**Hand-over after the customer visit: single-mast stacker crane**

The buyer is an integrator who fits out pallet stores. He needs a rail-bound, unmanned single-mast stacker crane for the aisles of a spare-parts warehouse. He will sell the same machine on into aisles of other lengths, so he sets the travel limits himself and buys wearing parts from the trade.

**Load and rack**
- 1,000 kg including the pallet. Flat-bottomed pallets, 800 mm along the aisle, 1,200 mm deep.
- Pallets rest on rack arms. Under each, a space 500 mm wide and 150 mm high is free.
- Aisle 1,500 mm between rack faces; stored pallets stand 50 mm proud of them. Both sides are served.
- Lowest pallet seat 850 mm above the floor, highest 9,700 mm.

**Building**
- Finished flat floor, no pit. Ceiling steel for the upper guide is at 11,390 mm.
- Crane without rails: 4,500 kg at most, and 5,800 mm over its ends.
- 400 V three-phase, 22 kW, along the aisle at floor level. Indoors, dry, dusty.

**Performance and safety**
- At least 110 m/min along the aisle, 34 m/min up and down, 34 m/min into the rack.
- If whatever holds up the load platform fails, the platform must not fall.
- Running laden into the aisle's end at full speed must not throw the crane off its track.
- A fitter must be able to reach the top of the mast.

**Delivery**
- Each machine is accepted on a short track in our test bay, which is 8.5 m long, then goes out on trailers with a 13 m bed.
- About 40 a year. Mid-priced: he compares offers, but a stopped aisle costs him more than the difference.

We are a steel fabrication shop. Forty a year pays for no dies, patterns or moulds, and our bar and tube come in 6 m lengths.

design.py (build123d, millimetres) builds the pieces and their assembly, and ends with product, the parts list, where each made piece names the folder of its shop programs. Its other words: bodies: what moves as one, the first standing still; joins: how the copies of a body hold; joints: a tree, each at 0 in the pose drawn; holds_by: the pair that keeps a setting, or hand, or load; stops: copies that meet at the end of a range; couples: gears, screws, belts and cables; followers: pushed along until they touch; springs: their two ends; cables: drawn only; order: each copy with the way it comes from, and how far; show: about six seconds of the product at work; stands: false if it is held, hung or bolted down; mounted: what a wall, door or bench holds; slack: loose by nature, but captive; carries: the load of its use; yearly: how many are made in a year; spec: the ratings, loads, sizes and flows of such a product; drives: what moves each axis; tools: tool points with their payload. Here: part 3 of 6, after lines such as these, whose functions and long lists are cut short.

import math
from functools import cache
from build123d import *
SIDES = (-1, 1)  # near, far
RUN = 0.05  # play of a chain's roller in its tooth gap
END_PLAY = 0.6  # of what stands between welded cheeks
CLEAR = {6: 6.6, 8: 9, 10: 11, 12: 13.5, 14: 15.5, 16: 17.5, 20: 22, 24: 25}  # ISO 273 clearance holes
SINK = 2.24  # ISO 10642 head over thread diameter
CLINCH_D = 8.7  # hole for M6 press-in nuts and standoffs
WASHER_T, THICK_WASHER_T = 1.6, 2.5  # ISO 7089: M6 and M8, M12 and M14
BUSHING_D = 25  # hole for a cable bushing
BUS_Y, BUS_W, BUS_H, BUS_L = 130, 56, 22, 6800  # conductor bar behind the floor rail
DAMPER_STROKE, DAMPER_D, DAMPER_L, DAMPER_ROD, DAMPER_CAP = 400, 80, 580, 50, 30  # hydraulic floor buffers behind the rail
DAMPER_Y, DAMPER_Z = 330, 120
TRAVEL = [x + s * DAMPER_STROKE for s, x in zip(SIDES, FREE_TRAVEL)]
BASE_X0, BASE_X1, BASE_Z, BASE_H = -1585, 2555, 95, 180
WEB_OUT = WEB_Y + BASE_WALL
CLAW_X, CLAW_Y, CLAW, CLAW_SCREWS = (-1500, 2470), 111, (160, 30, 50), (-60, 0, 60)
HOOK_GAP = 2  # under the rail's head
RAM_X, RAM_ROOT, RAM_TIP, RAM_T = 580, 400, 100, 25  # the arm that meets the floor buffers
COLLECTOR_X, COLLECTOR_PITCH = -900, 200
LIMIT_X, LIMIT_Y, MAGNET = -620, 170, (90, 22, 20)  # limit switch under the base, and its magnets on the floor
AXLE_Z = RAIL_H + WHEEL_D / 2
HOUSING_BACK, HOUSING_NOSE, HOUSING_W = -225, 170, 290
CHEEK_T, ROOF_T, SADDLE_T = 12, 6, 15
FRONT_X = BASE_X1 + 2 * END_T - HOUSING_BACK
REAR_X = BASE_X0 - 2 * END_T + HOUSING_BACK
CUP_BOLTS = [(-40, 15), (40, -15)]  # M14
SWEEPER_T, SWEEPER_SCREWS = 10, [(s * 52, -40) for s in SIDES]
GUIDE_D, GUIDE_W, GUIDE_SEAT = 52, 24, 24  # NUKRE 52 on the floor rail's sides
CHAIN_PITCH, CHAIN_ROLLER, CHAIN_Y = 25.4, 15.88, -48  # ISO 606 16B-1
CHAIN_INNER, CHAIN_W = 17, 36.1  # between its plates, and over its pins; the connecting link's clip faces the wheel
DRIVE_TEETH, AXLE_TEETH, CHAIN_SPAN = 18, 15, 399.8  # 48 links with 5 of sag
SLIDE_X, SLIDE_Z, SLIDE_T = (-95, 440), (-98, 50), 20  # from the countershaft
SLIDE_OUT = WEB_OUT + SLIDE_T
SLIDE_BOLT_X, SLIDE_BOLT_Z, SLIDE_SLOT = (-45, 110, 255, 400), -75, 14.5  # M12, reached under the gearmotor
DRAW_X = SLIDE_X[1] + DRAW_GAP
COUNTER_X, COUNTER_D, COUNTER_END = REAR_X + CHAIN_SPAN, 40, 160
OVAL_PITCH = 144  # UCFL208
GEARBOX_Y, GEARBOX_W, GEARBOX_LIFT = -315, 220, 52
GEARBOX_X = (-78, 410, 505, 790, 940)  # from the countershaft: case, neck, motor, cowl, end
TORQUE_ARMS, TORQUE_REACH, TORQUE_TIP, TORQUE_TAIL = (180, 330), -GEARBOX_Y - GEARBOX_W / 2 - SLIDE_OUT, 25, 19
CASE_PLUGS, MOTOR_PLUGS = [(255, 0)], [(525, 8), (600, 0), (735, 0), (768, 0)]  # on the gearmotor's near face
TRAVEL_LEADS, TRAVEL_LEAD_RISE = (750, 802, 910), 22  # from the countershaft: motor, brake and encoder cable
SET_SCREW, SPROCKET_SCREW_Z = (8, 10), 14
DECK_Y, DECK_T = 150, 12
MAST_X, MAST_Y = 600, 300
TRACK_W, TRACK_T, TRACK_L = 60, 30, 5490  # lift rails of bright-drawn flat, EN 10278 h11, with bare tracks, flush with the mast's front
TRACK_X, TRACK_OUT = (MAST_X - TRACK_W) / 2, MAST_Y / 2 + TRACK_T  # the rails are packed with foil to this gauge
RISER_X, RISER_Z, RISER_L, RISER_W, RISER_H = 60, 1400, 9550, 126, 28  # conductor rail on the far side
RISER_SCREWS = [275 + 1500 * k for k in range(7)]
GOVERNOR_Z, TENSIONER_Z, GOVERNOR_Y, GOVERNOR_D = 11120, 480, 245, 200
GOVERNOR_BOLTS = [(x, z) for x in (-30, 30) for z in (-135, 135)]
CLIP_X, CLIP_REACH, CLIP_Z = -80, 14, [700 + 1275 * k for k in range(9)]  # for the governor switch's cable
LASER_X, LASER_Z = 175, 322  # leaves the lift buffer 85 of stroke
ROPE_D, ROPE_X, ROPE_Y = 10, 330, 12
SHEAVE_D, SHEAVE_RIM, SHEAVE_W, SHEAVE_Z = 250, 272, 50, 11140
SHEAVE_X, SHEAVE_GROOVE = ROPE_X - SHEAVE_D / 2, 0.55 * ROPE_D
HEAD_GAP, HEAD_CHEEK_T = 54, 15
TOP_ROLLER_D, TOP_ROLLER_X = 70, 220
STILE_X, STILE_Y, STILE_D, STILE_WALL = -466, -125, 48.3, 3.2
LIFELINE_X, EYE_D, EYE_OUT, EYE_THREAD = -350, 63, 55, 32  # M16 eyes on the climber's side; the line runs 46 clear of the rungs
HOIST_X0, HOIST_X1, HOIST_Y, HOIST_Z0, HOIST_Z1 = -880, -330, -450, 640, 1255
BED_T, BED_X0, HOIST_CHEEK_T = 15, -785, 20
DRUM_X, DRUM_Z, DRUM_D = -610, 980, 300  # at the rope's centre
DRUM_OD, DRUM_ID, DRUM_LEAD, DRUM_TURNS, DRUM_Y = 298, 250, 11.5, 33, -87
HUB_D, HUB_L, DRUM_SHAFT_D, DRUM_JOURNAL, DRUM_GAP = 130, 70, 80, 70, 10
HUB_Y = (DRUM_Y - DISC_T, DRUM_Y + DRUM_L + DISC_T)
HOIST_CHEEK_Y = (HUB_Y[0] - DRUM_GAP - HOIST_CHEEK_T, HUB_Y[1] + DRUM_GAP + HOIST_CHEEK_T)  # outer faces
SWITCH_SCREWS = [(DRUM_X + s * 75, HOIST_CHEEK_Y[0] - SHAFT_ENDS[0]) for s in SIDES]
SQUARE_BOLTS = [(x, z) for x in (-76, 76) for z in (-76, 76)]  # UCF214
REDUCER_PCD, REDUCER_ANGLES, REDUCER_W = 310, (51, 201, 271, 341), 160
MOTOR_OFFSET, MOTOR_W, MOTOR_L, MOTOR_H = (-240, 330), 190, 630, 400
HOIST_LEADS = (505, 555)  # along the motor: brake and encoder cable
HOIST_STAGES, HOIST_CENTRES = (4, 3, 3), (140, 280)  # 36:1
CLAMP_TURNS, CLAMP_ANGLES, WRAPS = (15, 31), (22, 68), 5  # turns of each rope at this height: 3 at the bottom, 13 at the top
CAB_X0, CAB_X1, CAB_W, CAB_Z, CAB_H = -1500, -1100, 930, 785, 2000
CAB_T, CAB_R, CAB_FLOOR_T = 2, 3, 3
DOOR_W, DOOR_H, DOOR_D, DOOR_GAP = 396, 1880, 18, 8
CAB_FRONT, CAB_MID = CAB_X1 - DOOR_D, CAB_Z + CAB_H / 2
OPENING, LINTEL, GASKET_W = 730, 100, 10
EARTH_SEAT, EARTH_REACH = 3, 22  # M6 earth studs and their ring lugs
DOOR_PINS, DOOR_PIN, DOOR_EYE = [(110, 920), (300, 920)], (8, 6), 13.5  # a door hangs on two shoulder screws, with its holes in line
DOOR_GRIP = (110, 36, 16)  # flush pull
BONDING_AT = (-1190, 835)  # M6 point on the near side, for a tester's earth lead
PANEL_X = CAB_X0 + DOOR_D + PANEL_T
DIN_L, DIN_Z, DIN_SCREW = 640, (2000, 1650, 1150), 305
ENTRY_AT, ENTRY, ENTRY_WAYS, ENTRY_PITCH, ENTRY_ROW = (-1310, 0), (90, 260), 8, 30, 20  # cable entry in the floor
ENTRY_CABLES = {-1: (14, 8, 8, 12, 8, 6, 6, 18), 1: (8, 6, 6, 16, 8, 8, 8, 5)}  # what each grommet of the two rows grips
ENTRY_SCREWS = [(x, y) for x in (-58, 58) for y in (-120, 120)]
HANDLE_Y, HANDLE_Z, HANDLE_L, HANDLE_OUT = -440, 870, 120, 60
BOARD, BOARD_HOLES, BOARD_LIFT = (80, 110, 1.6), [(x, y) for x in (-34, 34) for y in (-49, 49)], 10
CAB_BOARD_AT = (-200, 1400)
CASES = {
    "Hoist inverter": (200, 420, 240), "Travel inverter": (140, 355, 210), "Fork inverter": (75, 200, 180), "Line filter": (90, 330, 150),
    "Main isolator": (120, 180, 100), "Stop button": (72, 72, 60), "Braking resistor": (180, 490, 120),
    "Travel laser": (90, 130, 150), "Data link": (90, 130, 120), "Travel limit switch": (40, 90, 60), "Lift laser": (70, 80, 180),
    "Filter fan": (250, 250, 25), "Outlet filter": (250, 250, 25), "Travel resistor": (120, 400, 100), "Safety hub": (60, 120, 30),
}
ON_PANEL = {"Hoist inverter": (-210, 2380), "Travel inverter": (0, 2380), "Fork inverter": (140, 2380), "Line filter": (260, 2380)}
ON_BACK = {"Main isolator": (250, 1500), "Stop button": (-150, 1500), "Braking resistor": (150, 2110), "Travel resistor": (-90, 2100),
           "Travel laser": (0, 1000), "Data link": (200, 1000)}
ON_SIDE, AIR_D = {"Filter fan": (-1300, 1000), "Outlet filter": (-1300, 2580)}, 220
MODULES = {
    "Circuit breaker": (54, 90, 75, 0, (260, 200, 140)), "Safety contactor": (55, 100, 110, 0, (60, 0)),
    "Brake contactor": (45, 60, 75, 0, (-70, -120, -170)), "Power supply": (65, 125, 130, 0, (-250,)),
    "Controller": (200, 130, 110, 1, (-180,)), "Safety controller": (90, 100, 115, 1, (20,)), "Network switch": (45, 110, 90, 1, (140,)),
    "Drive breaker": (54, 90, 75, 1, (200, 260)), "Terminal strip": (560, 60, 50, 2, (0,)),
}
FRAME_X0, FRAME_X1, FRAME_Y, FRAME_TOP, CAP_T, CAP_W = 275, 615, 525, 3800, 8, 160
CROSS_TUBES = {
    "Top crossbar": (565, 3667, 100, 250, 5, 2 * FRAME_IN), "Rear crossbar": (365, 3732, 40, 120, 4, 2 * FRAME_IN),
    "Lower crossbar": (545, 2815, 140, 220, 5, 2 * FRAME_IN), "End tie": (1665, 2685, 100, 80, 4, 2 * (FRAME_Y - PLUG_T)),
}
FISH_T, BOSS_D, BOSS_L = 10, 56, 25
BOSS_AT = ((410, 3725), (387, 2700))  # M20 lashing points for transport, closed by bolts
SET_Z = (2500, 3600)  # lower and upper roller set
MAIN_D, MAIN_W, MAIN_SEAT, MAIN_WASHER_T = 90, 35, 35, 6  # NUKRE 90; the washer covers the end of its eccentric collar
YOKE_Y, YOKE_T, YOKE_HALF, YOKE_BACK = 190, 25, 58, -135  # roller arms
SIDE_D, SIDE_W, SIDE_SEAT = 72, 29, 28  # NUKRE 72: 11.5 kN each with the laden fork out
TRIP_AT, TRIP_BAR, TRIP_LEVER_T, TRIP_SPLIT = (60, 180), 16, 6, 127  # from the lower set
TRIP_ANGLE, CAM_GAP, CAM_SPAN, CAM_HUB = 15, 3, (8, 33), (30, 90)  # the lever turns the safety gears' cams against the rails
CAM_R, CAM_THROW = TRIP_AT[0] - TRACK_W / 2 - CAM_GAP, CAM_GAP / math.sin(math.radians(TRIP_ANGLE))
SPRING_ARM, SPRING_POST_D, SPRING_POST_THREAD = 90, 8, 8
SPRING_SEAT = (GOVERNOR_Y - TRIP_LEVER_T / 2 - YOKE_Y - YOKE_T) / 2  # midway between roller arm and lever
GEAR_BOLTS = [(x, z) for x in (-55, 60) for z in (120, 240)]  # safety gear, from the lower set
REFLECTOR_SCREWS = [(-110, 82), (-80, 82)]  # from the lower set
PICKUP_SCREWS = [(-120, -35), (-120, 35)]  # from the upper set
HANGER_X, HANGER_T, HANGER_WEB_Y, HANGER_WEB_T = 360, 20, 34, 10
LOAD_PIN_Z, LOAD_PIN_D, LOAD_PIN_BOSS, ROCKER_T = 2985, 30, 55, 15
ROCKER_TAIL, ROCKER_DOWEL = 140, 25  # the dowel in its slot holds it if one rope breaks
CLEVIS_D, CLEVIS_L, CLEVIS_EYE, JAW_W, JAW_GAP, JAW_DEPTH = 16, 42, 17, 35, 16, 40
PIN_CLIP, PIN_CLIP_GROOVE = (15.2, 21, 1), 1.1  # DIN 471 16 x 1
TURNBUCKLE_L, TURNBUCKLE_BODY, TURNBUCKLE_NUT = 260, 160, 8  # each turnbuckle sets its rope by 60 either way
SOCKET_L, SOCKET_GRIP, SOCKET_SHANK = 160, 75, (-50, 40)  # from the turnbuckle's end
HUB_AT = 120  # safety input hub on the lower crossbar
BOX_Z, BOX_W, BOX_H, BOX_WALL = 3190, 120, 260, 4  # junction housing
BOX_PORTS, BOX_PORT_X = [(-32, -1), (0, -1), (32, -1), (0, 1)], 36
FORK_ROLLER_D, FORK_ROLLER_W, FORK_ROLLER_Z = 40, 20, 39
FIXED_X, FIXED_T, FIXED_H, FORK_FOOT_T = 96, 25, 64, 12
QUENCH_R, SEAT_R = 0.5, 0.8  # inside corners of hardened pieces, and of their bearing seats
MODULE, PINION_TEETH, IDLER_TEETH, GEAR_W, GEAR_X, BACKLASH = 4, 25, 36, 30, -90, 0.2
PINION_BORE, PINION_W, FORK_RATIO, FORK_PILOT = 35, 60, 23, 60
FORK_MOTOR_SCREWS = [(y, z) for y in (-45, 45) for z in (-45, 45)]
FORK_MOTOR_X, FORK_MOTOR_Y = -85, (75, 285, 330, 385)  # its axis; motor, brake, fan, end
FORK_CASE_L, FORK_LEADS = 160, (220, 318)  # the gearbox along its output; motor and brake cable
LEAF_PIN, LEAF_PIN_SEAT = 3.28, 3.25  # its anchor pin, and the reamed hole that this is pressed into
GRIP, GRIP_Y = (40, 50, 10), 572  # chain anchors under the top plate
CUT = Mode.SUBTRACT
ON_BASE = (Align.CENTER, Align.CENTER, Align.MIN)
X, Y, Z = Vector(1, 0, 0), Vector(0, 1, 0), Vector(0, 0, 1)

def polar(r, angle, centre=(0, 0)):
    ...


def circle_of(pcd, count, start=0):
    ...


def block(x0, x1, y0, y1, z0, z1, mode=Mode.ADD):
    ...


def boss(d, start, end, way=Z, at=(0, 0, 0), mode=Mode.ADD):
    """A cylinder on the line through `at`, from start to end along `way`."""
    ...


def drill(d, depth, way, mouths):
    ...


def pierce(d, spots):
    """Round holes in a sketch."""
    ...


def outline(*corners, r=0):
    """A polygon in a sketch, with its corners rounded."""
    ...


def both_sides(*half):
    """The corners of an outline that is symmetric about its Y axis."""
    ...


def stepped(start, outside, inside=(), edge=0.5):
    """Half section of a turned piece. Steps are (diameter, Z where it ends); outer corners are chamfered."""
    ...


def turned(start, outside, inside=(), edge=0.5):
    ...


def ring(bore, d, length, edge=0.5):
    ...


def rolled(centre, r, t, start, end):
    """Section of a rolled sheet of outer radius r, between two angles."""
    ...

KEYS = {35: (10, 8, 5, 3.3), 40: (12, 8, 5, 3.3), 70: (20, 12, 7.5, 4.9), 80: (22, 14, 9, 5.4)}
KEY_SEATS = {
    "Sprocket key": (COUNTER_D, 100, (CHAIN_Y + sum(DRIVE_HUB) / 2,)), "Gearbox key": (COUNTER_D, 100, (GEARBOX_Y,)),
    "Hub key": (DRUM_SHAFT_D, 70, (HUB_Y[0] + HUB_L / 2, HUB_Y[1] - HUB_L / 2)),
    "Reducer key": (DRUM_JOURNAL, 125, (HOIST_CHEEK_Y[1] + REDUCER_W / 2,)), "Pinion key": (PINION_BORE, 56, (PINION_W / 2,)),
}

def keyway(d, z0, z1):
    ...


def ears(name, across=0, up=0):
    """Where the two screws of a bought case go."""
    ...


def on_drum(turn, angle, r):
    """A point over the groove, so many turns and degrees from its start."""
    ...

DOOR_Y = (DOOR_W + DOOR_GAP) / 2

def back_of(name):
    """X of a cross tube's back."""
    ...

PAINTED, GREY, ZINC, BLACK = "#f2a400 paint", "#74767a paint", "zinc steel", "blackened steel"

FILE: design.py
FASTENERS = {
    "Housing bolt": ("ISO4017", 20, 60, PAINTED), "Cup bolt": ("ISO4017", 14, 30, BLACK), "Cup washer": ("ISO7089", 14, THICK_WASHER_T, ZINC),
    "Cover screw": ("ISO4762", 6, 55, BLACK), "Sweeper screw": ("ISO4017", 8, 20, ZINC), "Claw screw": ("ISO4762", 12, 50, PAINTED),
    "Oval bolt": ("ISO4017", 14, 35, ZINC), "Shaft end screw": ("ISO4017", 12, 25, BLACK), "Collector screw": ("ISO4762", 8, 16, ZINC),
    "Foot bolt": ("ISO4017", 24, 40, PAINTED), "Foot dowel": ("ISO2338", 16, 40, "steel"), "Rail screw": ("ISO10642", 10, 45, PAINTED),
    "Stop bolt": ("ISO4017", 8, 45, ZINC), "Riser screw": ("ISO4762", 6, 12, ZINC), "Governor bolt": ("ISO4017", 8, 20, ZINC),
    "Head screw": ("ISO10642", 12, 40, PAINTED), "Keeper screw": ("ISO4017", 8, 20, ZINC), "Bracket bolt": ("ISO4017", 10, 20, ZINC),
    "Bed bolt": ("ISO4017", 12, 30, ZINC), "Clamp bolt": ("ISO4017", 10, 35, ZINC),
    "Bearing bolt": ("ISO4017", 16, 40, ZINC), "Reducer bolt": ("ISO4017", 16, 35, ZINC), "Stay screw": ("ISO4017", 10, 40, ZINC),
    "Hood bolt": ("ISO4017", 10, 20, BLACK), "Hood screw": ("ISO4017", 8, 16, BLACK), "Cabinet bolt": ("ISO4017", 12, 20, ZINC),
    "Standoff": ("STANDOFF", 6, DOOR_D, ZINC), "Clinch nut": ("CLINCH", 6, 4, ZINC), "Door screw": ("ISO7380", 6, 12, GREY),
    "Plate screw": ("ISO7380", 6, 12, ZINC), "Inverter screw": ("ISO4762", 6, 12, ZINC), "Case screw": ("ISO4762", 6, 10, ZINC),
    "Top-hat screw": ("ISO7380", 6, 10, ZINC), "Entry screw": ("ISO4762", 6, 16, ZINC), "Handle screw": ("ISO4762", 6, 10, ZINC),
    "Board screw": ("ISO4762", 3, 6, ZINC), "Transport bolt": ("ISO4017", 20, 25, BLACK), "Transport washer": ("ISO7089", 20, 3, ZINC),
    "Guard bolt": ("ISO4017", 12, 20, BLACK), "Guard screw": ("ISO7380", 6, 12, PAINTED), "Safety gear bolt": ("ISO4017", 12, 45, ZINC),
    "Arm screw": ("ISO4762", 8, 20, ZINC), "Rocker dowel": ("ISO2338", ROCKER_DOWEL, 60, "steel"),
    "Junction screw": ("ISO4762", 6, 16, BLACK), "Fork bolt": ("ISO4762", 8, 20, BLACK), "Fork motor screw": ("ISO7380", 8, 40, BLACK),
    "Pinion screw": ("ISO4017", 10, 20, ZINC), "Pad screw": ("ISO4762", 8, 25, BLACK), "Middle screw": ("ISO10642", 8, 20, BLACK),
    "Block screw": ("ISO10642", 8, 20, BLACK), "Top screw": ("ISO10642", 10, 25, PAINTED), "Grip screw": ("ISO10642", 6, 16, PAINTED),
    "Anchor nut": ("ISO4032", 8, 6.8, ZINC), "Switch screw": ("ISO4762", 8, 16, ZINC), "Sprocket screw": ("ISO4026", *SET_SCREW, BLACK),
    "Sweeper washer": ("ISO7089", 8, WASHER_T, ZINC), "Junction washer": ("ISO7089", 6, WASHER_T, BLACK), "Pad washer": ("ISO7089", 8, WASHER_T, ZINC),
    "Oval washer": ("ISO7089", 14, THICK_WASHER_T, ZINC), "Slide washer": ("ISO7089", 12, THICK_WASHER_T, ZINC), "Slide bolt": ("ISO4017", 12, 35, ZINC),
    "Draw screw": ("ISO4762", 12, 60, BLACK), "Hook bolt": ("ISO4017", 16, 45, PAINTED), "Rail dowel": ("ISO2338", 10, 40, "steel"),
    "Flag screw": ("ISO4017", 10, 16, ZINC), "Bonding screw": ("ISO7380", 6, 10, GREY),
    "Lifeline nut": ("ISO7040", 16, 19.6, PAINTED), "Earth nut": ("ISO7040", 6, 7, ZINC), "Plate nut": ("CLINCH", 6, 4, ZINC),
    "Entry nut": ("CLINCH", 6, 4, ZINC), "Clip screw": ("ISO7380", 6, 10, ZINC),
    "Link bolt": ("ISO4017", 10, 16, ZINC), "Insert screw": ("ISO4026", *SET_SCREW, BLACK), "Trip screw": ("ISO4026", *SET_SCREW, BLACK),
}
HEXAGON = {6: (10, 4), 8: (13, 5.3), 10: (16, 6.4), 12: (18, 7.5), 14: (21, 8.8), 16: (24, 10), 20: (30, 12.5), 24: (36, 15)}  # across flats, head height
CAP_HEAD = {3: 5.5, 5: 8.5, 6: 10, 8: 13, 10: 16, 12: 18}
BUTTON_HEAD = {5: 9.5, 6: 10.5, 8: 14}
WASHER = {6: 12, 8: 16, 12: 24, 14: 28, 20: 37}


def hexagon(flats, z0, z1, mode=Mode.ADD):
    with BuildSketch(Plane.XY.offset(z0), mode=Mode.PRIVATE) as section:
        RegularPolygon(flats / 2, 6, major_radius=False)
    extrude(section.sketch, z1 - z0, mode=mode)


@cache
def make_fastener(name):
    standard, d, length, _ = FASTENERS[name]
    with BuildPart() as part:
        if standard == "ISO4017":
            boss(d, -length, 0)
            hexagon(HEXAGON[d][0], 0, HEXAGON[d][1])
        elif standard == "ISO4762":
            revolve(stepped(-length, [(d, 0), (CAP_HEAD[d], d)], edge=0), Axis.Z)
            hexagon(round(0.8 * d), 0.45 * d, d, CUT)
        elif standard == "ISO7380":
            boss(d, -length, 0)
            Cone(BUTTON_HEAD[d] / 2, d / 2, 0.55 * d, align=ON_BASE)
            hexagon(round(0.62 * d), 0.15 * d, d, CUT)
        elif standard == "ISO10642":
            boss(d, -length, 0)
            Cone(d / 2, SINK * d / 2, (SINK - 1) * d / 2, align=(Align.CENTER, Align.CENTER, Align.MAX))
            hexagon(round(0.64 * d), -0.4 * d, 0, CUT)
        elif standard == "ISO4026":
            boss(d, -length, 0)
            hexagon(d / 2, -d / 2, 0, CUT)
        elif standard == "ISO2338":
            revolve(stepped(0, [(d, length)], edge=d / 10), Axis.Z)
        elif standard == "ISO7089":
            revolve(stepped(0, [(WASHER[d], length)], [(d + 1, length)], edge=0), Axis.Z)
        elif standard == "ISO4032":
            hexagon(HEXAGON[d][0], 0, length)
            boss(d, 0, length, mode=CUT)
        elif standard == "ISO7040":
            hexagon(HEXAGON[d][0], 0, 0.75 * length)
            boss(1.3 * d, 0, length)
            boss(d, 0, length, mode=CUT)
        elif standard == "CLINCH":
            revolve(stepped(-0.9, [(CLINCH_D, 0), (11, length)], [(d, length)], edge=0), Axis.Z)
        else:
            revolve(stepped(0, [(CLINCH_D, length)], [(d, length)], edge=0), Axis.Z)
    return part.part


@cache
def make_lock_nut(d, flats, height):
    with BuildPart() as nut:
        hexagon(flats, 0, height)
        boss(d, 0, height, mode=CUT)
    return nut.part


@cache
def make_washer(bore, d, t):
    return ring(bore, d, t, edge=0)


@cache
def make_circlip(bore, d, t):
    with BuildPart() as clip:
        extrude(rolled((0, 0), d / 2, (d - bore) / 2, 8, 352), t, dir=Z)
        drill((d - bore) / 5, t, Z, [polar((d + bore) / 4, s * 18) + (0,) for s in SIDES])
    return clip.part


@cache
def make_inner_ring(bore, d, width):
    return ring(bore, bore + 0.32 * (d - bore), width, edge=0.5)


@cache
def make_outer_ring(bore, d, width):
    return ring(bore + 0.32 * (d - bore) + 0.1, d, width, edge=SEAT_R)


@cache
def make_key(name):
    d, length, _ = KEY_SEATS[name]
    width, height, depth, _ = KEYS[d]
    with BuildPart() as key:
        with BuildSketch(Plane.YZ.offset(d / 2 - depth)):
            SlotOverall(length, width, rotation=90)
        extrude(amount=height)
    return key.part


# Stud-type track rollers: diameter, width, stand-off, the stud's steps from its end
ROLLERS = {
    "Floor roller": (GUIDE_D, GUIDE_W, 1, -40, [(20, -18), (GUIDE_SEAT - 0.03, 0)]),
    "Side roller": (SIDE_D, SIDE_W, 1, -49, [(24, -22), (SIDE_SEAT - 0.03, 0)]),
    "Main roller": (MAIN_D, MAIN_W, 2, -63, [(30, -29), (MAIN_SEAT - 0.03, 0)]),
    "Top roller": (TOP_ROLLER_D, 35, 18, -19, [(16, 0)]), "Fork roller": (FORK_ROLLER_D, FORK_ROLLER_W, 1, -20, [(18, 0)]),
}


@cache
def make_roller_stud(name):
    d, width, off, end, steps = ROLLERS[name]
    return turned(end, [*steps, (0.65 * d, off + 2), (0.5 * d, off + width - 2), (0.65 * d, off + width)], edge=0)


@cache
def make_roller_ring(name):
    d, width, off = ROLLERS[name][:3]
    return turned(off, [(d, off + width)], [(0.65 * d + 0.2, off + 2.05), (0.5 * d + 0.1, off + width - 2.05), (0.65 * d + 0.2, off + width)], edge=0)


@cache
def make_buffer(d, height, neck, thread):
    return turned(-12, [(thread, 0), *([(d / 2, neck)] if neck else []), (d, height)], edge=3)


DAMPER_WALL = 40  # of the rod's guide and of the piston


@cache
def make_floor_buffer():
    """Its rod comes out along Z, from Z = 0; Y points up."""
    with BuildPart() as cylinder:
        revolve(stepped(-DAMPER_L, [(DAMPER_D, 0)], edge=2), Axis.Z)
        for z in (-70, 70 - DAMPER_L):
            block(-15, 15, -DAMPER_Z, 0, z - 60, z + 60)
            block(-60, 60, -DAMPER_Z, 20 - DAMPER_Z, z - 60, z + 60)
            drill(CLEAR[16], 20, Y, [(x, -DAMPER_Z, z + dz) for x in (-40, 40) for dz in (-35, 35)])
        boss(DAMPER_ROD + 0.1, -DAMPER_WALL, 0, mode=CUT)
        boss(DAMPER_ROD + 13.1, DAMPER_WALL - DAMPER_L, -DAMPER_WALL, mode=CUT)
    return cylinder.part


@cache
def make_buffer_rod():
    return turned(-2 * DAMPER_WALL, [(DAMPER_ROD + 13, -DAMPER_WALL), (DAMPER_ROD, DAMPER_STROKE), (DAMPER_D - 5, DAMPER_STROKE + DAMPER_CAP)], edge=1)


def pitch_radius(teeth):
    return CHAIN_PITCH / 2 / math.sin(math.pi / teeth)


@cache
def make_sprocket(teeth, bore, hub, keyed=True):
    r = pitch_radius(teeth)
    with BuildPart() as sprocket:
        with BuildSketch():
            Circle(r + 6)
            with PolarLocations(r, teeth):
                Circle(CHAIN_ROLLER / 2 + RUN, mode=CUT)
                Polygon((-3, -7.5), (9, -12.5), (9, 12.5), (-3, 7.5), align=None, mode=CUT)
        extrude(amount=8, both=True)
        boss(90, *hub)
        boss(bore, *hub, mode=CUT)
        if keyed:
            keyway(bore, *hub)
            drill(SET_SCREW[0], r, -Y, [(0, 0, SPROCKET_SCREW_Z)])
    return sprocket.part


@cache
def make_roller_chain():
    small, large = pitch_radius(AXLE_TEETH), pitch_radius(DRIVE_TEETH)
    wrap = 90 + math.degrees(math.asin((large - small) / CHAIN_SPAN))

    def loop(out):
        with BuildSketch() as area:
            with BuildLine():
                rear = CenterArc((0, 0), small + out, wrap, 360 - 2 * wrap)
                front = CenterArc((CHAIN_SPAN, 0), large + out, -wrap, 2 * wrap)
                Line(rear @ 1, front @ 0)
                Line(front @ 1, rear @ 0)
            make_face()
        return area.sketch

    a, b = Vector(polar(small, wrap)), Vector(polar(large, wrap, (CHAIN_SPAN, 0)))
    run = [a + (b - a).normalized() * CHAIN_PITCH * k for k in range(1, 16)]
    rollers = [(p.X, s * p.Y) for p in run for s in SIDES] + [(x, y) for x, y in circle_of(2 * small, AXLE_TEETH) if x < 0]
    rollers += [(CHAIN_SPAN + x, y) for x, y in circle_of(2 * large, DRIVE_TEETH) if x > 0]
    with BuildPart() as chain:
        for z in (-CHAIN_W / 2, CHAIN_INNER / 2):
            extrude(Pos(0, 0, z) * (loop(10.5) - loop(-10.5)), (CHAIN_W - CHAIN_INNER) / 2, dir=Z)
        with Locations(*rollers):
            Cylinder(CHAIN_ROLLER / 2, CHAIN_INNER)
    return chain.part


# Flanged bearing units: bore, inner ring's outside and length, housing's boss and height, flange, bolt holes
OVAL_UNIT, SQUARE_UNIT = (COUNTER_D, 53, 51, 98, 36, 15, 16), (DRUM_JOURNAL, 89, 75, 155, 54, 22, 19)


def insert_screw(unit):
    """Where the set screw of a bearing unit bears on the shaft."""
    return Vector(unit[0] / 2, 0, unit[2] - 7)


@cache
def make_bearing_housing(unit):
    _, race, _, d, height, flange, hole = unit
    with BuildPart() as housing:
        with BuildSketch():
            if unit == OVAL_UNIT:
                Ellipse(87.5, 50)
                pierce(hole, [(s * OVAL_PITCH / 2, 0) for s in SIDES])
            else:
                RectangleRounded(193, 193, 20)
                pierce(hole, SQUARE_BOLTS)
        extrude(amount=flange)
        boss(d, 0, height)
        boss(race + 9, 0, height, mode=CUT)
        boss(race + 16.1, 7.95, height - 7.95, mode=CUT)
    return housing.part


@cache
def make_bearing_insert(unit):
    bore, race, length, _, height = unit[:5]
    with BuildPart() as insert:
        revolve(stepped(0, [(race, 8), (race + 16, height - 8), (race, length)], [(bore, length)], edge=0), Axis.Z)
        drill(SET_SCREW[0], race, X, [(0, 0, insert_screw(unit).Z)])
    return insert.part


def gearmotor_section(x, inset=0):
    """Rounded square about the travel motor's axis."""
    with BuildSketch(Plane.YZ.offset(x)) as section:
        with Locations((0, GEARBOX_LIFT)):
            Rectangle(GEARBOX_W - 2 * inset, GEARBOX_W - 2 * inset)
        corners = section.vertices().group_by(Axis.Y)
        fillet(corners[-1], 55 - inset)
        fillet(section.vertices().group_by(Axis.Y)[0], 20 - inset)
    return section.sketch


TRAVEL_AXIS = (0, 0, GEARBOX_LIFT)


def sunk_plugs(face, places):
    """Socket screws in counterbores, on the gearmotor's near face."""
    drill(22, 6, Y, [(x, -face, z) for x, z in places])
    for x, z in places:
        boss(16, 1, 6, Y, (x, -face, z))
    drill(8, 5, Y, [(x, -face, z) for x, z in places])


@cache
def make_travel_reducer():
    x0, x1, x2 = GEARBOX_X[:3]
    with BuildPart() as case:
        extrude(gearmotor_section(x0), x1 - x0)
        fillet(case.edges().group_by(Axis.X)[0], 15)
        chamfer(case.edges().group_by(Axis.X)[-1], 8)
        boss(GEARBOX_W + 16, x1 - 145, x1 - 12, X, TRAVEL_AXIS)
        boss(170, x1, (x1 + x2) / 2, X, TRAVEL_AXIS)
        boss(55.1, -GEARBOX_W, GEARBOX_W, Y, mode=CUT)
        boss(100, 14.9, 35.1, Y, mode=CUT)
        boss(30, -20, x2, X, TRAVEL_AXIS, CUT)
        for x in TORQUE_ARMS:
            boss(30.2, GEARBOX_W / 2 - 40, GEARBOX_W, Y, (x, 0, 0), CUT)
            boss(56, GEARBOX_W / 2, GEARBOX_W, Y, (x, 0, 0), CUT)
        for y, z in circle_of(215, 4, 45):
            boss(20, x1, x1 + 12, X, (0, y, z + GEARBOX_LIFT))  # the adapter's screws
        sunk_plugs(GEARBOX_W / 2, CASE_PLUGS)
    return case.part


@cache
def make_travel_output():
    with BuildPart() as shaft:
        boss(55, -GEARBOX_W / 2, GEARBOX_W / 2)
        boss(96, 15, 35)
        boss(COUNTER_D, -GEARBOX_W, GEARBOX_W, mode=CUT)
        keyway(COUNTER_D, -GEARBOX_W, GEARBOX_W)
    return shaft.part


@cache
def make_travel_motor():
    _, x1, x2, x3, _ = GEARBOX_X
    with BuildPart() as stator:
        extrude(gearmotor_section(x2, 6), x3 - x2)
        chamfer(stator.edges().group_by(Axis.X)[0], 10)
        boss(185, (x1 + x2) / 2, x2, X, TRAVEL_AXIS)
        boss(28.1, x1, x3, X, TRAVEL_AXIS, CUT)
        boss(111, x2 + 39.9, x3 - 39.9, X, TRAVEL_AXIS, CUT)
        sunk_plugs(GEARBOX_W / 2 - 6, MOTOR_PLUGS)
    return stator.part


@cache
def make_travel_cowl():
    x3, x4 = GEARBOX_X[3:]
    with BuildPart() as cowl:
        extrude(gearmotor_section(x3, 4), x4 - x3)
        fillet(cowl.edges().group_by(Axis.X)[-1], 8)
        extrude(gearmotor_section(x3, 8), x4 - x3 - 5, mode=CUT)
        drill(12, GEARBOX_W, Y, [(x, 0, GEARBOX_LIFT + TRAVEL_LEAD_RISE) for x in TRAVEL_LEADS[1:]])
    return cowl.part


@cache
def make_travel_rotor():
    x2, x3, x4 = GEARBOX_X[2:]
    return turned(-15, [(28, x2 + 40), (110, x3 - 40), (28, x3 + 66), (160, x3 + 84), (12, x4 - 25)], edge=0)

@cache
def make_brake(d, length, shaft):
    return turned(0, [(d, 0.3 * length), (d - 12, 0.4 * length), (d, length)], [(shaft + 0.2, length)], edge=1)


@cache
def make_encoder(length):
    return turned(0, [(58, length)], [(12.1, length - 8), (0, length)], edge=1)


HOIST_REACH = math.hypot(*MOTOR_OFFSET)
HOIST_SHAFTS = [(MOTOR_OFFSET[0] * d / HOIST_REACH, MOTOR_OFFSET[1] * d / HOIST_REACH) for d in (0, *HOIST_CENTRES, HOIST_REACH)]
HOIST_GEARS = [(2 * (b - a) * i / (i + 1) - 1, 2 * (b - a) / (i + 1) - 1)
               for a, b, i in zip((0, *HOIST_CENTRES), (*HOIST_CENTRES, HOIST_REACH), HOIST_STAGES)]  # wheel and pinion of each stage


@cache
def make_hoist_reducer():
    """Z runs from its flange toward the drum."""
    with BuildPart() as case:
        for inset, mode in ((0, Mode.ADD), (10, CUT)):
            with BuildSketch(Plane.XY.offset(-2 * inset)):
                SlotCenterPoint(Vector(MOTOR_OFFSET) * 0.45, Vector(MOTOR_OFFSET) * 0.9, 250 - 2 * inset)
            extrude(amount=4 * inset - REDUCER_W, mode=mode)
        boss(REDUCER_PCD + 40, -18, 0)
        drill(CLEAR[16], 18, -Z, [polar(REDUCER_PCD / 2, a) + (0,) for a in REDUCER_ANGLES])
        boss(95.1, -REDUCER_W, 0, mode=CUT)
        drill(40.1, REDUCER_W - 9.8, -Z, [(x, y, -4.9) for x, y in HOIST_SHAFTS[1:3]])
        drill(40.1, 25, -Z, [(*MOTOR_OFFSET, 0)])
    return case.part


@cache
def make_hoist_output():
    with BuildPart() as shaft:
        revolve(stepped(0, [(95, 20.1), (HOIST_GEARS[0][0], 68), (105, REDUCER_W - 20.1), (95, REDUCER_W)], [(DRUM_JOURNAL, REDUCER_W)], edge=0), Axis.Z)
        keyway(DRUM_JOURNAL, 0, REDUCER_W)
    return shaft.part


@cache
def make_hoist_third_shaft():
    return turned(5, [(40, 22), (HOIST_GEARS[0][1], 72), (HOIST_GEARS[1][0] - 40, 104), (40, REDUCER_W - 5)], edge=0)


@cache
def make_hoist_second_shaft():
    return turned(5, [(40, 72), (HOIST_GEARS[1][1] + 40, 108), (HOIST_GEARS[2][0], 136), (40, REDUCER_W - 5)], edge=0)


STATOR_L = 440


@cache
def make_hoist_rotor():
    return turned(-136, [(HOIST_GEARS[2][1], -108), (40, 50), (110, STATOR_L - 50), (40, STATOR_L + 90), (12, STATOR_L + 125)], edge=0)


@cache
def make_hoist_motor():
    """Square frame along Z, with the terminal box and the air duct on top."""
    half, top = MOTOR_W / 2, MOTOR_H - MOTOR_W / 2
    with BuildPart() as stator:
        with BuildSketch(Plane.YZ):
            outline((-half, 0), (top, 0), (top, 210), (top - 28, 300), (top - 28, 315), (top, 320), (top, STATOR_L), (-half, STATOR_L))
        extrude(amount=half, both=True)
        with BuildSketch() as frame:
            outline(*both_sides((half, -half), (half, top)))
            chamfer(frame.vertices(), 22)
        extrude(amount=STATOR_L, mode=Mode.INTERSECT)
        with BuildSketch(Plane.YZ.offset(half), Plane.YZ.offset(-half)):
            with Locations(((top - half) / 2, STATOR_L / 2)):
                RectangleRounded(MOTOR_H - 90, STATOR_L - 50, 20)
        extrude(amount=4, both=True, mode=CUT)
        boss(40.1, 0, STATOR_L, mode=CUT)
        boss(111, 49.9, STATOR_L - 49.9, mode=CUT)
    return stator.part


@cache
def make_hoist_blower():
    with BuildPart() as cowl:
        for inset, mode in ((0, Mode.ADD), (8, CUT)):
            half, end = MOTOR_W / 2 - inset, MOTOR_L - inset
            with BuildSketch(Plane.XZ.offset(half)):
                outline(*both_sides((half, STATOR_L), (half, end - 65), (half - 35, end)))
            extrude(amount=MOTOR_H - 3 * inset, dir=Y, mode=mode)
            if not inset:
                chamfer([e for e in cowl.edges().group_by(Axis.Y)[-1] if e.center().Z > STATOR_L + 1], 14)
        drill(12, MOTOR_W, -X, [(0, 0, z) for z in HOIST_LEADS])
    return cowl.part


@cache
def make_rope_wraps():
    turns = WRAPS + 0.25
    with BuildPart() as rope:
        with BuildLine():
            path = Helix(DRUM_LEAD, turns * DRUM_LEAD, DRUM_D / 2 + 0.05)
        with BuildSketch(Plane(path @ 0, z_dir=path % 0)):
            RegularPolygon(ROPE_D / 2, 8, rotation=22.5)
        sweep(is_frenet=True)
    return rope.part


@cache
def make_rope_clamp():
    """Presses the rope on one side of its bolt; its round heel lies in the next groove."""
    half = DRUM_LEAD + ROPE_D / 2
    with BuildPart() as clamp:
        block(-half, half, -15, 15, 0, 10)
        block(half - ROPE_D, half, -15, 15, -ROPE_D / 2, 0)
        boss(ROPE_D, -15, 15, Y, (DRUM_LEAD, 0, -ROPE_D / 2))
        boss(CLEAR[10], 0, 10, mode=CUT)
    return clamp.part


@cache
def make_geared_limit_switch():
    """Z runs away from the drum shaft's end; its foot stands on the hoist bed."""
    bed = HOIST_Z0 + BED_T - DRUM_Z
    with BuildPart() as switch:
        block(-55, 55, -55, 55, 10, 110)
        block(-20, 20, bed, -55, 10, 14)
        block(-90, 90, bed, bed + 4, -10, 14)
        drill(CLEAR[8], 4, Y, [(x - DRUM_X, bed, 0) for x, _ in SWITCH_SCREWS])
        boss(20.1, 10, 40.1, mode=CUT)
        boss(30.1, 29.9, 40.1, mode=CUT)
    return switch.part


@cache
def make_limit_switch_shaft():
    return turned(-20, [(12, 0), (20, 30), (30, 40)], edge=0)


FORK_MOTOR_AXIS = (FORK_MOTOR_X, 0, 0)
PINION_SEAT = GEAR_X + FIXED_X + FIXED_T  # from the gearmotor's face


@cache
def make_fork_reducer():
    with BuildPart() as case:
        block(-FORK_CASE_L, 0, -70, FORK_MOTOR_Y[0], -72, 72)
        fillet(case.edges().filter_by(Axis.X), 15)
        boss(FORK_PILOT, 0, 4, X)
        boss(42.1, -FORK_CASE_L, 4, X, mode=CUT)
        boss(104, FORK_MOTOR_X + 10.9, FORK_MOTOR_X + 31.1, X, mode=CUT)
        boss(22, 20, FORK_MOTOR_Y[0], Y, FORK_MOTOR_AXIS, CUT)
        drill(8, 18, -X, [(0, y, z) for y, z in FORK_MOTOR_SCREWS])
    return case.part


@cache
def make_fork_output():
    """Behind the torque limiter; its tail turns the encoder."""
    with BuildPart() as shaft:
        revolve(stepped(-FORK_CASE_L - 25, [(12, 1 - FORK_CASE_L), (42, FORK_MOTOR_X + 11), (100, FORK_MOTOR_X + 31), (42, PINION_SEAT),
                                            (PINION_BORE, PINION_SEAT + PINION_W - 0.5)], edge=0), Axis.Z)
        add(Pos(0, 0, PINION_SEAT + PINION_W / 2) * make_key("Pinion key"), mode=CUT)
        drill(10, 22, -Z, [(0, 0, PINION_SEAT + PINION_W)])
    return shaft.part


@cache
def make_fork_motor():
    y0, y1, _, y3 = FORK_MOTOR_Y
    with BuildPart() as stator:
        boss(150, y0, y3, Y, FORK_MOTOR_AXIS)
        block(FORK_MOTOR_X - 105, FORK_MOTOR_X, y1 - 110, y1 - 20, -42, 42)
        boss(20.1, y0, y1, Y, FORK_MOTOR_AXIS, CUT)
        boss(76, y0 + 29.9, y1 - 29.9, Y, FORK_MOTOR_AXIS, CUT)
        boss(144, y1, y3 - 3, Y, FORK_MOTOR_AXIS, CUT)
        drill(22, 80, -X, [(FORK_MOTOR_X, y, 0) for y in FORK_LEADS[1:]])
    return stator.part


@cache
def make_fork_rotor():
    y0, y1, y2, _ = FORK_MOTOR_Y
    return turned(24, [(20, y0 + 30), (75, y1 - 30), (20, y2 + 10), (120, y2 + 25)], edge=0)


@cache
def make_chain_anchor():
    """Bolt with the clevis for a leaf chain; a nut on each side of the lug sets the tension."""
    return turned(-65, [(8, 0), (11, 18)], edge=0.5)


@cache
def make_chain_pin():
    return turned(0, [(LEAF_PIN, GRIP[0])], edge=0.3)


@cache
def make_wedge_socket():
    """Its shank is screwed into a turnbuckle, and the rope leaves along Y."""
    tail, neck = SOCKET_SHANK
    with BuildPart() as socket:
        with BuildSketch():
            outline(*both_sides((16, neck), (26, neck + 25), (13, SOCKET_L)), r=5)
        extrude(amount=JAW_W / 2, both=True)
        boss(16, tail, neck, Y)
        boss(ROPE_D + 1, SOCKET_L - SOCKET_GRIP, SOCKET_L, Y, mode=CUT)
    return socket.part


@cache
def make_turnbuckle():
    """Jaw at the origin, with its lock nut, and body along Y."""
    bottom, slot = TURNBUCKLE_L - TURNBUCKLE_BODY, JAW_GAP / 2
    with BuildPart() as screw:
        with BuildSketch():
            outline(*both_sides((18, -22), (18, JAW_DEPTH + 14)), r=10)
            pierce(CLEVIS_D + 0.1, [(0, 0)])
        extrude(amount=JAW_W / 2, both=True)
        block(-30, 30, -30, JAW_DEPTH, -slot, slot, CUT)
        boss(16, JAW_DEPTH + 5, bottom, Y)
        boss(30, bottom, TURNBUCKLE_L, Y)
        with BuildSketch(Plane.XZ.offset(-bottom)):
            RegularPolygon(12, 6, major_radius=False)
        extrude(amount=TURNBUCKLE_NUT)
        drill(16, TURNBUCKLE_BODY / 2, -Y, [(0, TURNBUCKLE_L, 0)])
    return screw.part


@cache
def make_clevis_pin():
    return turned(-CLEVIS_L, [(CLEVIS_D, -JAW_W - PIN_CLIP_GROOVE), (PIN_CLIP[0], -JAW_W), (CLEVIS_D, 0), (25, 4.5)], edge=0)


LOAD_PIN_GRIP = HANGER_X + HANGER_T - ROPE_X + (ROCKER_T + END_PLAY) / 2


@cache
def make_load_pin():
    """Its nut is tightened on the shoulder, so the equaliser stays free."""
    return turned(-LOAD_PIN_GRIP - 16, [(24, -LOAD_PIN_GRIP), (LOAD_PIN_D - 0.05, 0), (42, 10)], edge=0.5)


TRIP_SCREWS = [Vector(TRIP_AT[0] + TRIP_BAR / 2, 0, z) for z in (50, 76)]


@cache
def make_safety_gear(s):
    """Housing round a lift rail, with a sprung shoe behind it. Z runs from the roller arm toward the mast; Y = 0 is the trip shaft, and s * Y is up."""
    x = TRIP_AT[0]
    with BuildPart() as gear:
        block(-75, 100, -80, 80, 0, YOKE_Y - MAST_Y / 2 - 3)
        block(-TRACK_W / 2 - CAM_GAP, TRACK_W / 2 + CAM_GAP, -80, 80, YOKE_Y - TRACK_OUT - 3, YOKE_Y, CUT)
        block(0, x + CAM_R + 0.02, *sorted((s * 20, -s * 42)), CAM_SPAN[0] - 0.1, CAM_SPAN[1] + 0.1, CUT)
        boss(CAM_HUB[0] + 0.1, 0, YOKE_Y, at=(x, 0, 0), mode=CUT)
        drill(12, 25, Z, [(dx, z - TRIP_AT[1], 0) for dx, z in GEAR_BOLTS])
    return gear.part


@cache
def make_safety_cam(s):
    """Its eccentric hangs below the shaft; once it touches the rail, the falling carriage rolls it tight."""
    x, half = TRIP_AT[0], (TRIP_BAR + 0.1) / 2
    with BuildPart() as cam:
        boss(CAM_HUB[0], 1, CAM_HUB[1], at=(x, 0, 0))
        boss(CAM_HUB[0] + 8, YOKE_Y - MAST_Y / 2, CAM_HUB[1], at=(x, 0, 0))
        boss(2 * CAM_R, *CAM_SPAN, at=(x, -s * CAM_THROW, 0))
        block(x - half, x + half, -half, half, 0, CAM_HUB[1], CUT)
        drill(SET_SCREW[0], CAM_R, X, TRIP_SCREWS)
    return cam.part


@cache
def make_spring_post():
    """The hook lies between two collars."""
    collars = [step for z in (SPRING_SEAT - 5, SPRING_SEAT + 3) for step in ((SPRING_POST_D, z), (12, z + 2))]
    return turned(-SPRING_POST_THREAD, [(8, 0), (13, 3), *collars])


@cache
def make_governor_link():
    """Joins both ends of the governor rope to the trip lever; its bolt lies along Z."""
    with BuildPart() as link:
        block(-12, 12, -45, 45, -12, 12)
        block(-12, 12, -20, 20, -TRIP_LEVER_T / 2, 12, CUT)
        boss(10, -12, 0, mode=CUT)
        for s in SIDES:
            boss(6.5, 25, 45, Y * s, mode=CUT)
    return link.part


GOVERNOR_OUT = GOVERNOR_Y - MAST_Y / 2


@cache
def make_governor_frame():
    with BuildPart() as frame:
        with BuildSketch():
            RectangleRounded(100, 310, 10)
            pierce(CLEAR[8], GOVERNOR_BOLTS)
        extrude(amount=10)
        revolve(stepped(10, [(90, GOVERNOR_OUT - 12.1), (30, GOVERNOR_OUT + 12.1), (45, GOVERNOR_OUT + 20)], edge=0), Axis.Z)
    return frame.part


@cache
def make_governor_sheave():
    return turned(GOVERNOR_OUT - 12, [(GOVERNOR_D + 14, GOVERNOR_OUT - 4), (GOVERNOR_D - 7, GOVERNOR_OUT + 4), (GOVERNOR_D + 14, GOVERNOR_OUT + 12)],
                  [(30.1, GOVERNOR_OUT + 12)], edge=0)


@cache
def make_floor_conductor():
    with BuildPart() as bar:
        Box(BUS_L, BUS_W, BUS_H, align=ON_BASE)
        with Locations(*[(0, 13 * (k - 1.5), BUS_H) for k in range(4)]):
            Box(BUS_L, 7, 16, mode=CUT)
    return bar.part


@cache
def make_limit_magnet():
    with BuildPart() as magnet:
        Box(*MAGNET, align=ON_BASE)
        drill(CLEAR[6], MAGNET[2], Z, [(s * 38, 0, 0) for s in SIDES])
    return magnet.part


@cache
def make_floor_collector():
    with BuildPart() as collector:
        block(-115, 115, -28, 28, BASE_Z - 5, BASE_Z)
        block(-80, 80, -28, 28, BUS_H + 12, BASE_Z)
        with Locations(*[(0, 13 * (k - 1.5), BUS_H - 7.95) for k in range(4)]):
            Box(90, 5, 25, align=ON_BASE)
        drill(CLEAR[8], 5, -Z, [(s * COLLECTOR_PITCH / 2, 0, BASE_Z) for s in SIDES])
    return collector.part


RISER_POLES = [s * x for s in SIDES for x in (14, 28, 42, 56)]


@cache
def make_mast_conductor():
    with BuildPart() as rail:
        block(-RISER_W / 2, RISER_W / 2, 0, RISER_H, 0, RISER_L)
        with Locations(*[(x, RISER_H, 0) for x in RISER_POLES]):
            Box(7, 16, RISER_L, align=ON_BASE, mode=CUT)
        drill(CLEAR[6], RISER_H, Y, [(0, 0, z) for z in RISER_SCREWS])
        drill(12, RISER_H, Y, [(0, 4, z) for z in RISER_SCREWS])
    return rail.part


YOKE_OUT = YOKE_Y + YOKE_T


@cache
def make_mast_collector():
    x = RISER_X - TRACK_X
    with BuildPart() as collector:
        block(x - RISER_W / 2, YOKE_BACK + 28, YOKE_OUT, YOKE_OUT + 5, -50, 50)
        block(x - RISER_W / 2, x + RISER_W / 2, MAST_Y / 2 + RISER_H + 5, YOKE_OUT, -50, 50)
        with Locations(*[(x + pole, MAST_Y / 2 + RISER_H + 0.05, 0) for pole in RISER_POLES]):
            Box(4, 16, 70)
        drill(CLEAR[8], 5, Y, [(dx, YOKE_OUT, z) for dx, z in PICKUP_SCREWS])
    return collector.part


@cache
def make_reflector():
    (x0, z), (x1, _) = REFLECTOR_SCREWS
    with BuildPart() as target:
        block(x0 - 12, x1 + 10, YOKE_OUT, YOKE_OUT + 5, z - 30, z + 12)
        block(x0 - 25, x1 + 25, YOKE_OUT, YOKE_OUT + 125, z - 34, z - 30)
        drill(CLEAR[8], 5, Y, [(x, YOKE_OUT, z) for x, z in REFLECTOR_SCREWS])
    return target.part


@cache
def make_case(name):
    w, h, depth = CASES[name]
    with BuildPart() as case:
        with BuildSketch():
            RectangleRounded(w, h, 5)
        extrude(amount=depth)
        with BuildSketch():
            RectangleRounded(0.6 * w, h + 40, 5)
            pierce(CLEAR[6], ears(name))
        extrude(amount=3)
        if name in ("Stop button", "Main isolator", "Travel laser", "Data link"):
            boss(40, depth, depth + 22)  # mushroom head, knob or lens
        elif "inverter" in name:
            block(-30, 30, 0, 85, depth, depth + 12)  # keypad
        elif name in (*ON_SIDE, "Braking resistor"):
            with Locations((0, 0, depth)), GridLocations(0, 20, 1, h // 20 - 1):
                Box(w - 30, 10, 16, mode=CUT)  # louvres
    return case.part


@cache
def make_top_hat_rail():
    """EN 60715, 35 x 7.5."""
    with BuildPart() as rail:
        with BuildSketch(Plane.YZ):
            outline(*both_sides((13.5, 0), (13.5, 6.5), (17.5, 6.5), (17.5, 7.5), (12.5, 7.5), (12.5, 1)))
        extrude(amount=DIN_L / 2, both=True)
        drill(CLEAR[6], 1, Z, [(s * DIN_SCREW, 0, 0) for s in SIDES])
    return rail.part


@cache
def make_module(name):
    """Its sprung foot snaps behind the lips of an EN 60715 rail."""
    w, h, depth = MODULES[name][:3]
    with BuildPart() as module:
        with BuildSketch(Plane.YZ):
            outline(*both_sides((17.5, 7.5), (17.5, 6.45), (16.9, 6.45), (18, 3), (h / 2, 3), (h / 2, 0.7 * depth), (0.3 * h, 0.7 * depth), (0.3 * h, depth)))
        extrude(amount=w / 2, both=True)
    return module.part


ENTRY_Y = [ENTRY_PITCH * (k - (ENTRY_WAYS - 1) / 2) for k in range(ENTRY_WAYS)]


@cache
def make_cable_entry():
    with BuildPart() as plate:
        with BuildSketch():
            RectangleRounded(ENTRY[0] + 46, ENTRY[1] + 20, 8)
            pierce(CLEAR[6], ENTRY_SCREWS)
        extrude(amount=8)
        with BuildSketch():
            RectangleRounded(ENTRY[0] - 1, ENTRY[1] - 1, 6)
        extrude(amount=-20)
        for row, cables in ENTRY_CABLES.items():
            for d, y in zip(cables, ENTRY_Y):
                drill(d + 0.2, 28, -Z, [(ENTRY_ROW * row, -y, 8)])
    return plate.part


@cache
def make_grab_handle():
    with BuildPart() as handle:
        with BuildLine(Plane.XZ) as path:
            FilletPolyline(*both_sides((HANDLE_L / 2, 0), (HANDLE_L / 2, HANDLE_OUT)), radius=25)
        with BuildSketch():
            with Locations((HANDLE_L / 2, 0)):
                Circle(10)
        sweep(path=path.wire())
        drill(6, 12, Z, [(s * HANDLE_L / 2, 0, 0) for s in SIDES])
    return handle.part


@cache
def make_door_pin():
    d, length = DOOR_PIN
    with BuildPart() as screw:
        revolve(stepped(-11, [(6, 0), (d, length), (13, length + 5.5)], edge=0.3), Axis.Z)
        hexagon(4, length + 2, length + 6, CUT)
    return screw.part


@cache
def make_door_grip():
    w, h, depth = DOOR_GRIP
    with BuildPart() as grip:
        for inset, z0, z1, mode in ((-5, -1.5, 0, Mode.ADD), (0.2, 0, depth, Mode.ADD), (2, -1.5, depth - 2, CUT)):
            with BuildSketch(Plane.XY.offset(z0)):
                RectangleRounded(w - 2 * inset, h - 2 * inset, 4 - inset)
            extrude(amount=z1 - z0, mode=mode)
    return grip.part


@cache
def make_stile_cap():
    return turned(-12, [(STILE_D - 2 * STILE_WALL + 0.8, 0), (STILE_D, 4)], [(36, 0), (0, 4)], edge=1)


@cache
def make_eye_bolt():
    with BuildPart() as eye:
        revolve(stepped(-EYE_THREAD, [(16, 0), (35, 10), (24, EYE_OUT - 21)], edge=0), Axis.Z)
        with Locations((0, 0, EYE_OUT)):
            Torus(EYE_D / 2 - 7, 7, rotation=(0, 90, 0))
    return eye.part


@cache
def make_board_spacer():
    with BuildPart() as spacer:
        hexagon(5.5, 0, BOARD_LIFT)
        boss(3, -5, 0)
        drill(3, 6, -Z, [(0, 0, BOARD_LIFT)])
    return spacer.part


@cache
def make_beacon():
    return turned(-14, [(20, 0), (90, 30), (84, 130)], edge=5)


@cache
def make_sensor(d, behind, ahead):
    """Threaded barrel along Z, with its lock nut at Z = 0."""
    with BuildPart() as sensor:
        boss(d, -behind, ahead)
        hexagon(d + 6, 0, 4)
    return sensor.part


@cache
def make_cable_bushing():
    return turned(-8, [(BUSHING_D + 0.6, 0), (BUSHING_D + 4, 2)], [(BUSHING_D - 4, 2)], edge=0)


@cache
def make_cable_gland():
    with BuildPart() as gland:
        revolve(stepped(-10, [(BUSHING_D, 0), (27, 20)], edge=0), Axis.Z)
        hexagon(29, 0, 5)
        boss(BUSHING_D - 4, -10, 20, mode=CUT)
    return gland.part


@cache
def make_cable_clip():
    """The cable runs along Y, beside the screw."""
    with BuildPart() as clip:
        block(-8, CLIP_REACH, -7, 7, 0, 1.5)
        boss(10, -7, 7, Y, (CLIP_REACH, 0, 5))
        boss(6, -7, 7, Y, (CLIP_REACH, 0, 5), CUT)
        boss(CLEAR[6], 0, 1.5, mode=CUT)
    return clip.part


@cache
def make_earth_stud():
    return turned(0, [(13, EARTH_SEAT), (6, EARTH_SEAT + 10)], edge=0)


@cache
def make_earth_lug():
    """Its barrel lies along X."""
    with BuildPart() as lug:
        boss(12, 0, 1)
        block(0, 12, -3, 3, 0, 1)
        boss(7, 10, EARTH_REACH, X, (0, 0, 3))
        boss(6.4, 0, 1, mode=CUT)
    return lug.part


@cache
def make_door_gasket():
    """Round three sides of the opening, inside a door. It is drawn at its free height, and squeezed by 2."""
    inner = CAB_T - DOOR_W / 2
    with BuildPart() as gasket:
        for out, mode in ((GASKET_W, Mode.ADD), (0, CUT)):
            block(inner, OPENING / 2 - DOOR_Y + out, LINTEL - CAB_H / 2 - out, CAB_H / 2 - LINTEL + out, CAB_T, CAB_T + DOOR_D, mode)
    return gasket.part


@cache
def make_door_strip():
    """On one door's edge, against the other's. It is drawn at its free width, and squeezed by 2."""
    with BuildPart() as strip:
        block(-DOOR_D, -CAB_T - CAB_R, -DOOR_GAP / 2, DOOR_GAP / 2 + 2, CAB_T + CAB_R - DOOR_H / 2, DOOR_H / 2 - CAB_T - CAB_R)
    return strip.part


# ---------------------------------------------------------------- where the copies stand

def aim(point, way, x=None):
    return Plane(point, x_dir=x, z_dir=way).location


def side(x, y, z):
    """For what is drawn as seen from the near side: its Z points to -Y."""
    return aim((x, y, z), -Y, X)


def across(x, y, z):
    """For shafts: their Z points to +Y."""
    return aim((x, y, z), Y, X)


def endwise(x, y, z):
    """For what is drawn as seen from the front: its Z points to +X."""
    return aim((x, y, z), X, Y)


def plate_pair(x, inner, t, z):
    return [side(x, -inner, z), side(x, inner + t, z)]


def outward(x, y, z):
    return [aim((x, s * y, z), Y * s, X) for s in SIDES]


def on(frames, *places):
    return [frame * place for frame in frames for place in places]


def lifted(frames, z):
    return on(frames, Pos(0, 0, z))


def spots(points, z):
    return [Pos(x, y, z) for x, y in points]


FLIP, HALF_TURN = Rot(180, 0, 0), Rot(0, 0, 180)
ENDS = [Pos(REAR_X, 0, AXLE_Z) * HALF_TURN, Pos(FRONT_X, 0, AXLE_Z)]
FLOOR_BUFFERS = [aim((RAM_X + x + s * (RAM_TIP / 2 + DAMPER_CAP), DAMPER_Y, DAMPER_Z), X * -s, Y * -s) for s, x in zip(SIDES, TRAVEL)]
HOOKS = [Pos(x, -CLAW_Y - CLAW[1] / 2, BASE_Z - CLAW[2] - HOOK_GAP) * HALF_TURN for x in CLAW_X]
SWEEPER_SEATS = on(ENDS, *[aim((HOUSING_NOSE - CHEEK_T - SWEEPER_T, y, z), -X) for y, z in SWEEPER_SCREWS])
AXLES = [across(x, 0, AXLE_Z) for x in (REAR_X, FRONT_X)]
CUPS = on(ENDS, *[aim((0, 0, 0), Y * s, (CUP_BOLTS[0][0], 0, CUP_BOLTS[0][1])) for s in SIDES])
COUNTER, GEARBOX = [across(COUNTER_X, 0, AXLE_Z)], [Pos(COUNTER_X, GEARBOX_Y, AXLE_Z)]
OVALS = outward(COUNTER_X, SLIDE_OUT, AXLE_Z)
OVAL_SEATS = [at for s in SIDES for at in outward(COUNTER_X + s * OVAL_PITCH / 2, SLIDE_OUT + OVAL_UNIT[5], AXLE_Z)]
SLIDE_SEATS = [at for x in SLIDE_BOLT_X for at in outward(COUNTER_X + x, SLIDE_OUT, AXLE_Z + SLIDE_BOLT_Z)]
DRAW_LUGS = [aim((COUNTER_X + DRAW_X, s * (WEB_OUT + SLIDE_T / 2), AXLE_Z + SLIDE_BOLT_Z), Z * s, X) for s in SIDES]
TRAVEL_ROTOR = on(GEARBOX, endwise(*TRAVEL_AXIS))
DRUM, HOOD = [across(DRUM_X, 0, DRUM_Z)], [side(DRUM_X, HOIST_CHEEK_Y[1] - 1, DRUM_Z)]
DRUM_ENDS = on(DRUM, Pos(0, 0, HUB_Y[0]), Pos(0, 0, HUB_Y[1]) * FLIP)
DRUM_BEARING, REDUCER = [side(DRUM_X, HOIST_CHEEK_Y[0], DRUM_Z)], [side(DRUM_X, HOIST_CHEEK_Y[1], DRUM_Z)]
HOIST_MOTOR = on(REDUCER, Pos(*MOTOR_OFFSET))
CLAMPS = on(lifted(DRUM, DRUM_Y), *[aim(on_drum(turn, a, (DRUM_D + ROPE_D) / 2), X.rotate(Axis.Z, a), Z) for turn in CLAMP_TURNS for a in CLAMP_ANGLES])
SHEAVES = [across(s * SHEAVE_X, 0, SHEAVE_Z) for s in SIDES]
KEEPERS = [aim((s * SHEAVE_X, HEAD_GAP / 2 + HEAD_CHEEK_T, SHEAVE_Z), Y, -X) for s in SIDES]
GOVERNORS = [across(0, MAST_Y / 2, z) for z in (GOVERNOR_Z, TENSIONER_Z)]
CLIPS = [across(CLIP_X, MAST_Y / 2, z) for z in CLIP_Z]
DOORS = [aim((CAB_X1, s * DOOR_Y, CAB_MID), -X, Y * s) for s in SIDES]
BONDING = [side(BONDING_AT[0], -CAB_W / 2, BONDING_AT[1])]
CASE_AT = {
    **{name: endwise(PANEL_X, *at) for name, at in ON_PANEL.items()}, **{name: aim((CAB_X0, *at), -X, -Y) for name, at in ON_BACK.items()},
    **{name: aim((x, CAB_W / 2, z), Y, -X) for name, (x, z) in ON_SIDE.items()},
    "Travel limit switch": aim((LIMIT_X, LIMIT_Y, BASE_Z), -Z, Y), "Lift laser": aim((LASER_X, MAST_Y / 2, LASER_Z), Y, Z),
    "Safety hub": aim((back_of("Lower crossbar"), HUB_AT, CROSS_TUBES["Lower crossbar"][1]), -X, -Y),
}
EARTH_AT = {
    "Cabinet door-1": aim((CAB_X1 - CAB_T, -DOOR_Y, 1450), -X, -Z), "Cabinet door-2": aim((CAB_X1 - CAB_T, DOOR_Y, 1450), -X, -Z),
    "Cabinet shell-1": aim((BONDING_AT[0], CAB_T - CAB_W / 2, 910), Y, Z), "Deck plate-2": aim((-1080, DECK_Y, 480), -Y, Z),
    "Upper roller arm-2": aim((TRACK_X - 10, YOKE_OUT, SET_Z[1] - 30), Y, -Z),
}
JUNCTION = [endwise(HANGER_X + HANGER_T, 0, BOX_Z)]
GLANDS = on(JUNCTION, *[aim((y, s * BOX_H / 2, BOX_PORT_X), Y * s, Z) for y, s in BOX_PORTS])
BOARDS = [endwise(PANEL_X, *CAB_BOARD_AT), *JUNCTION]
BOSSES = [at for (x, z), y in zip(BOSS_AT, (FRAME_Y, FRAME_Y + FISH_T)) for at in outward(x, y, z)]
TRIP_X, TRIP_Z = TRACK_X + TRIP_AT[0], SET_Z[0] + TRIP_AT[1]
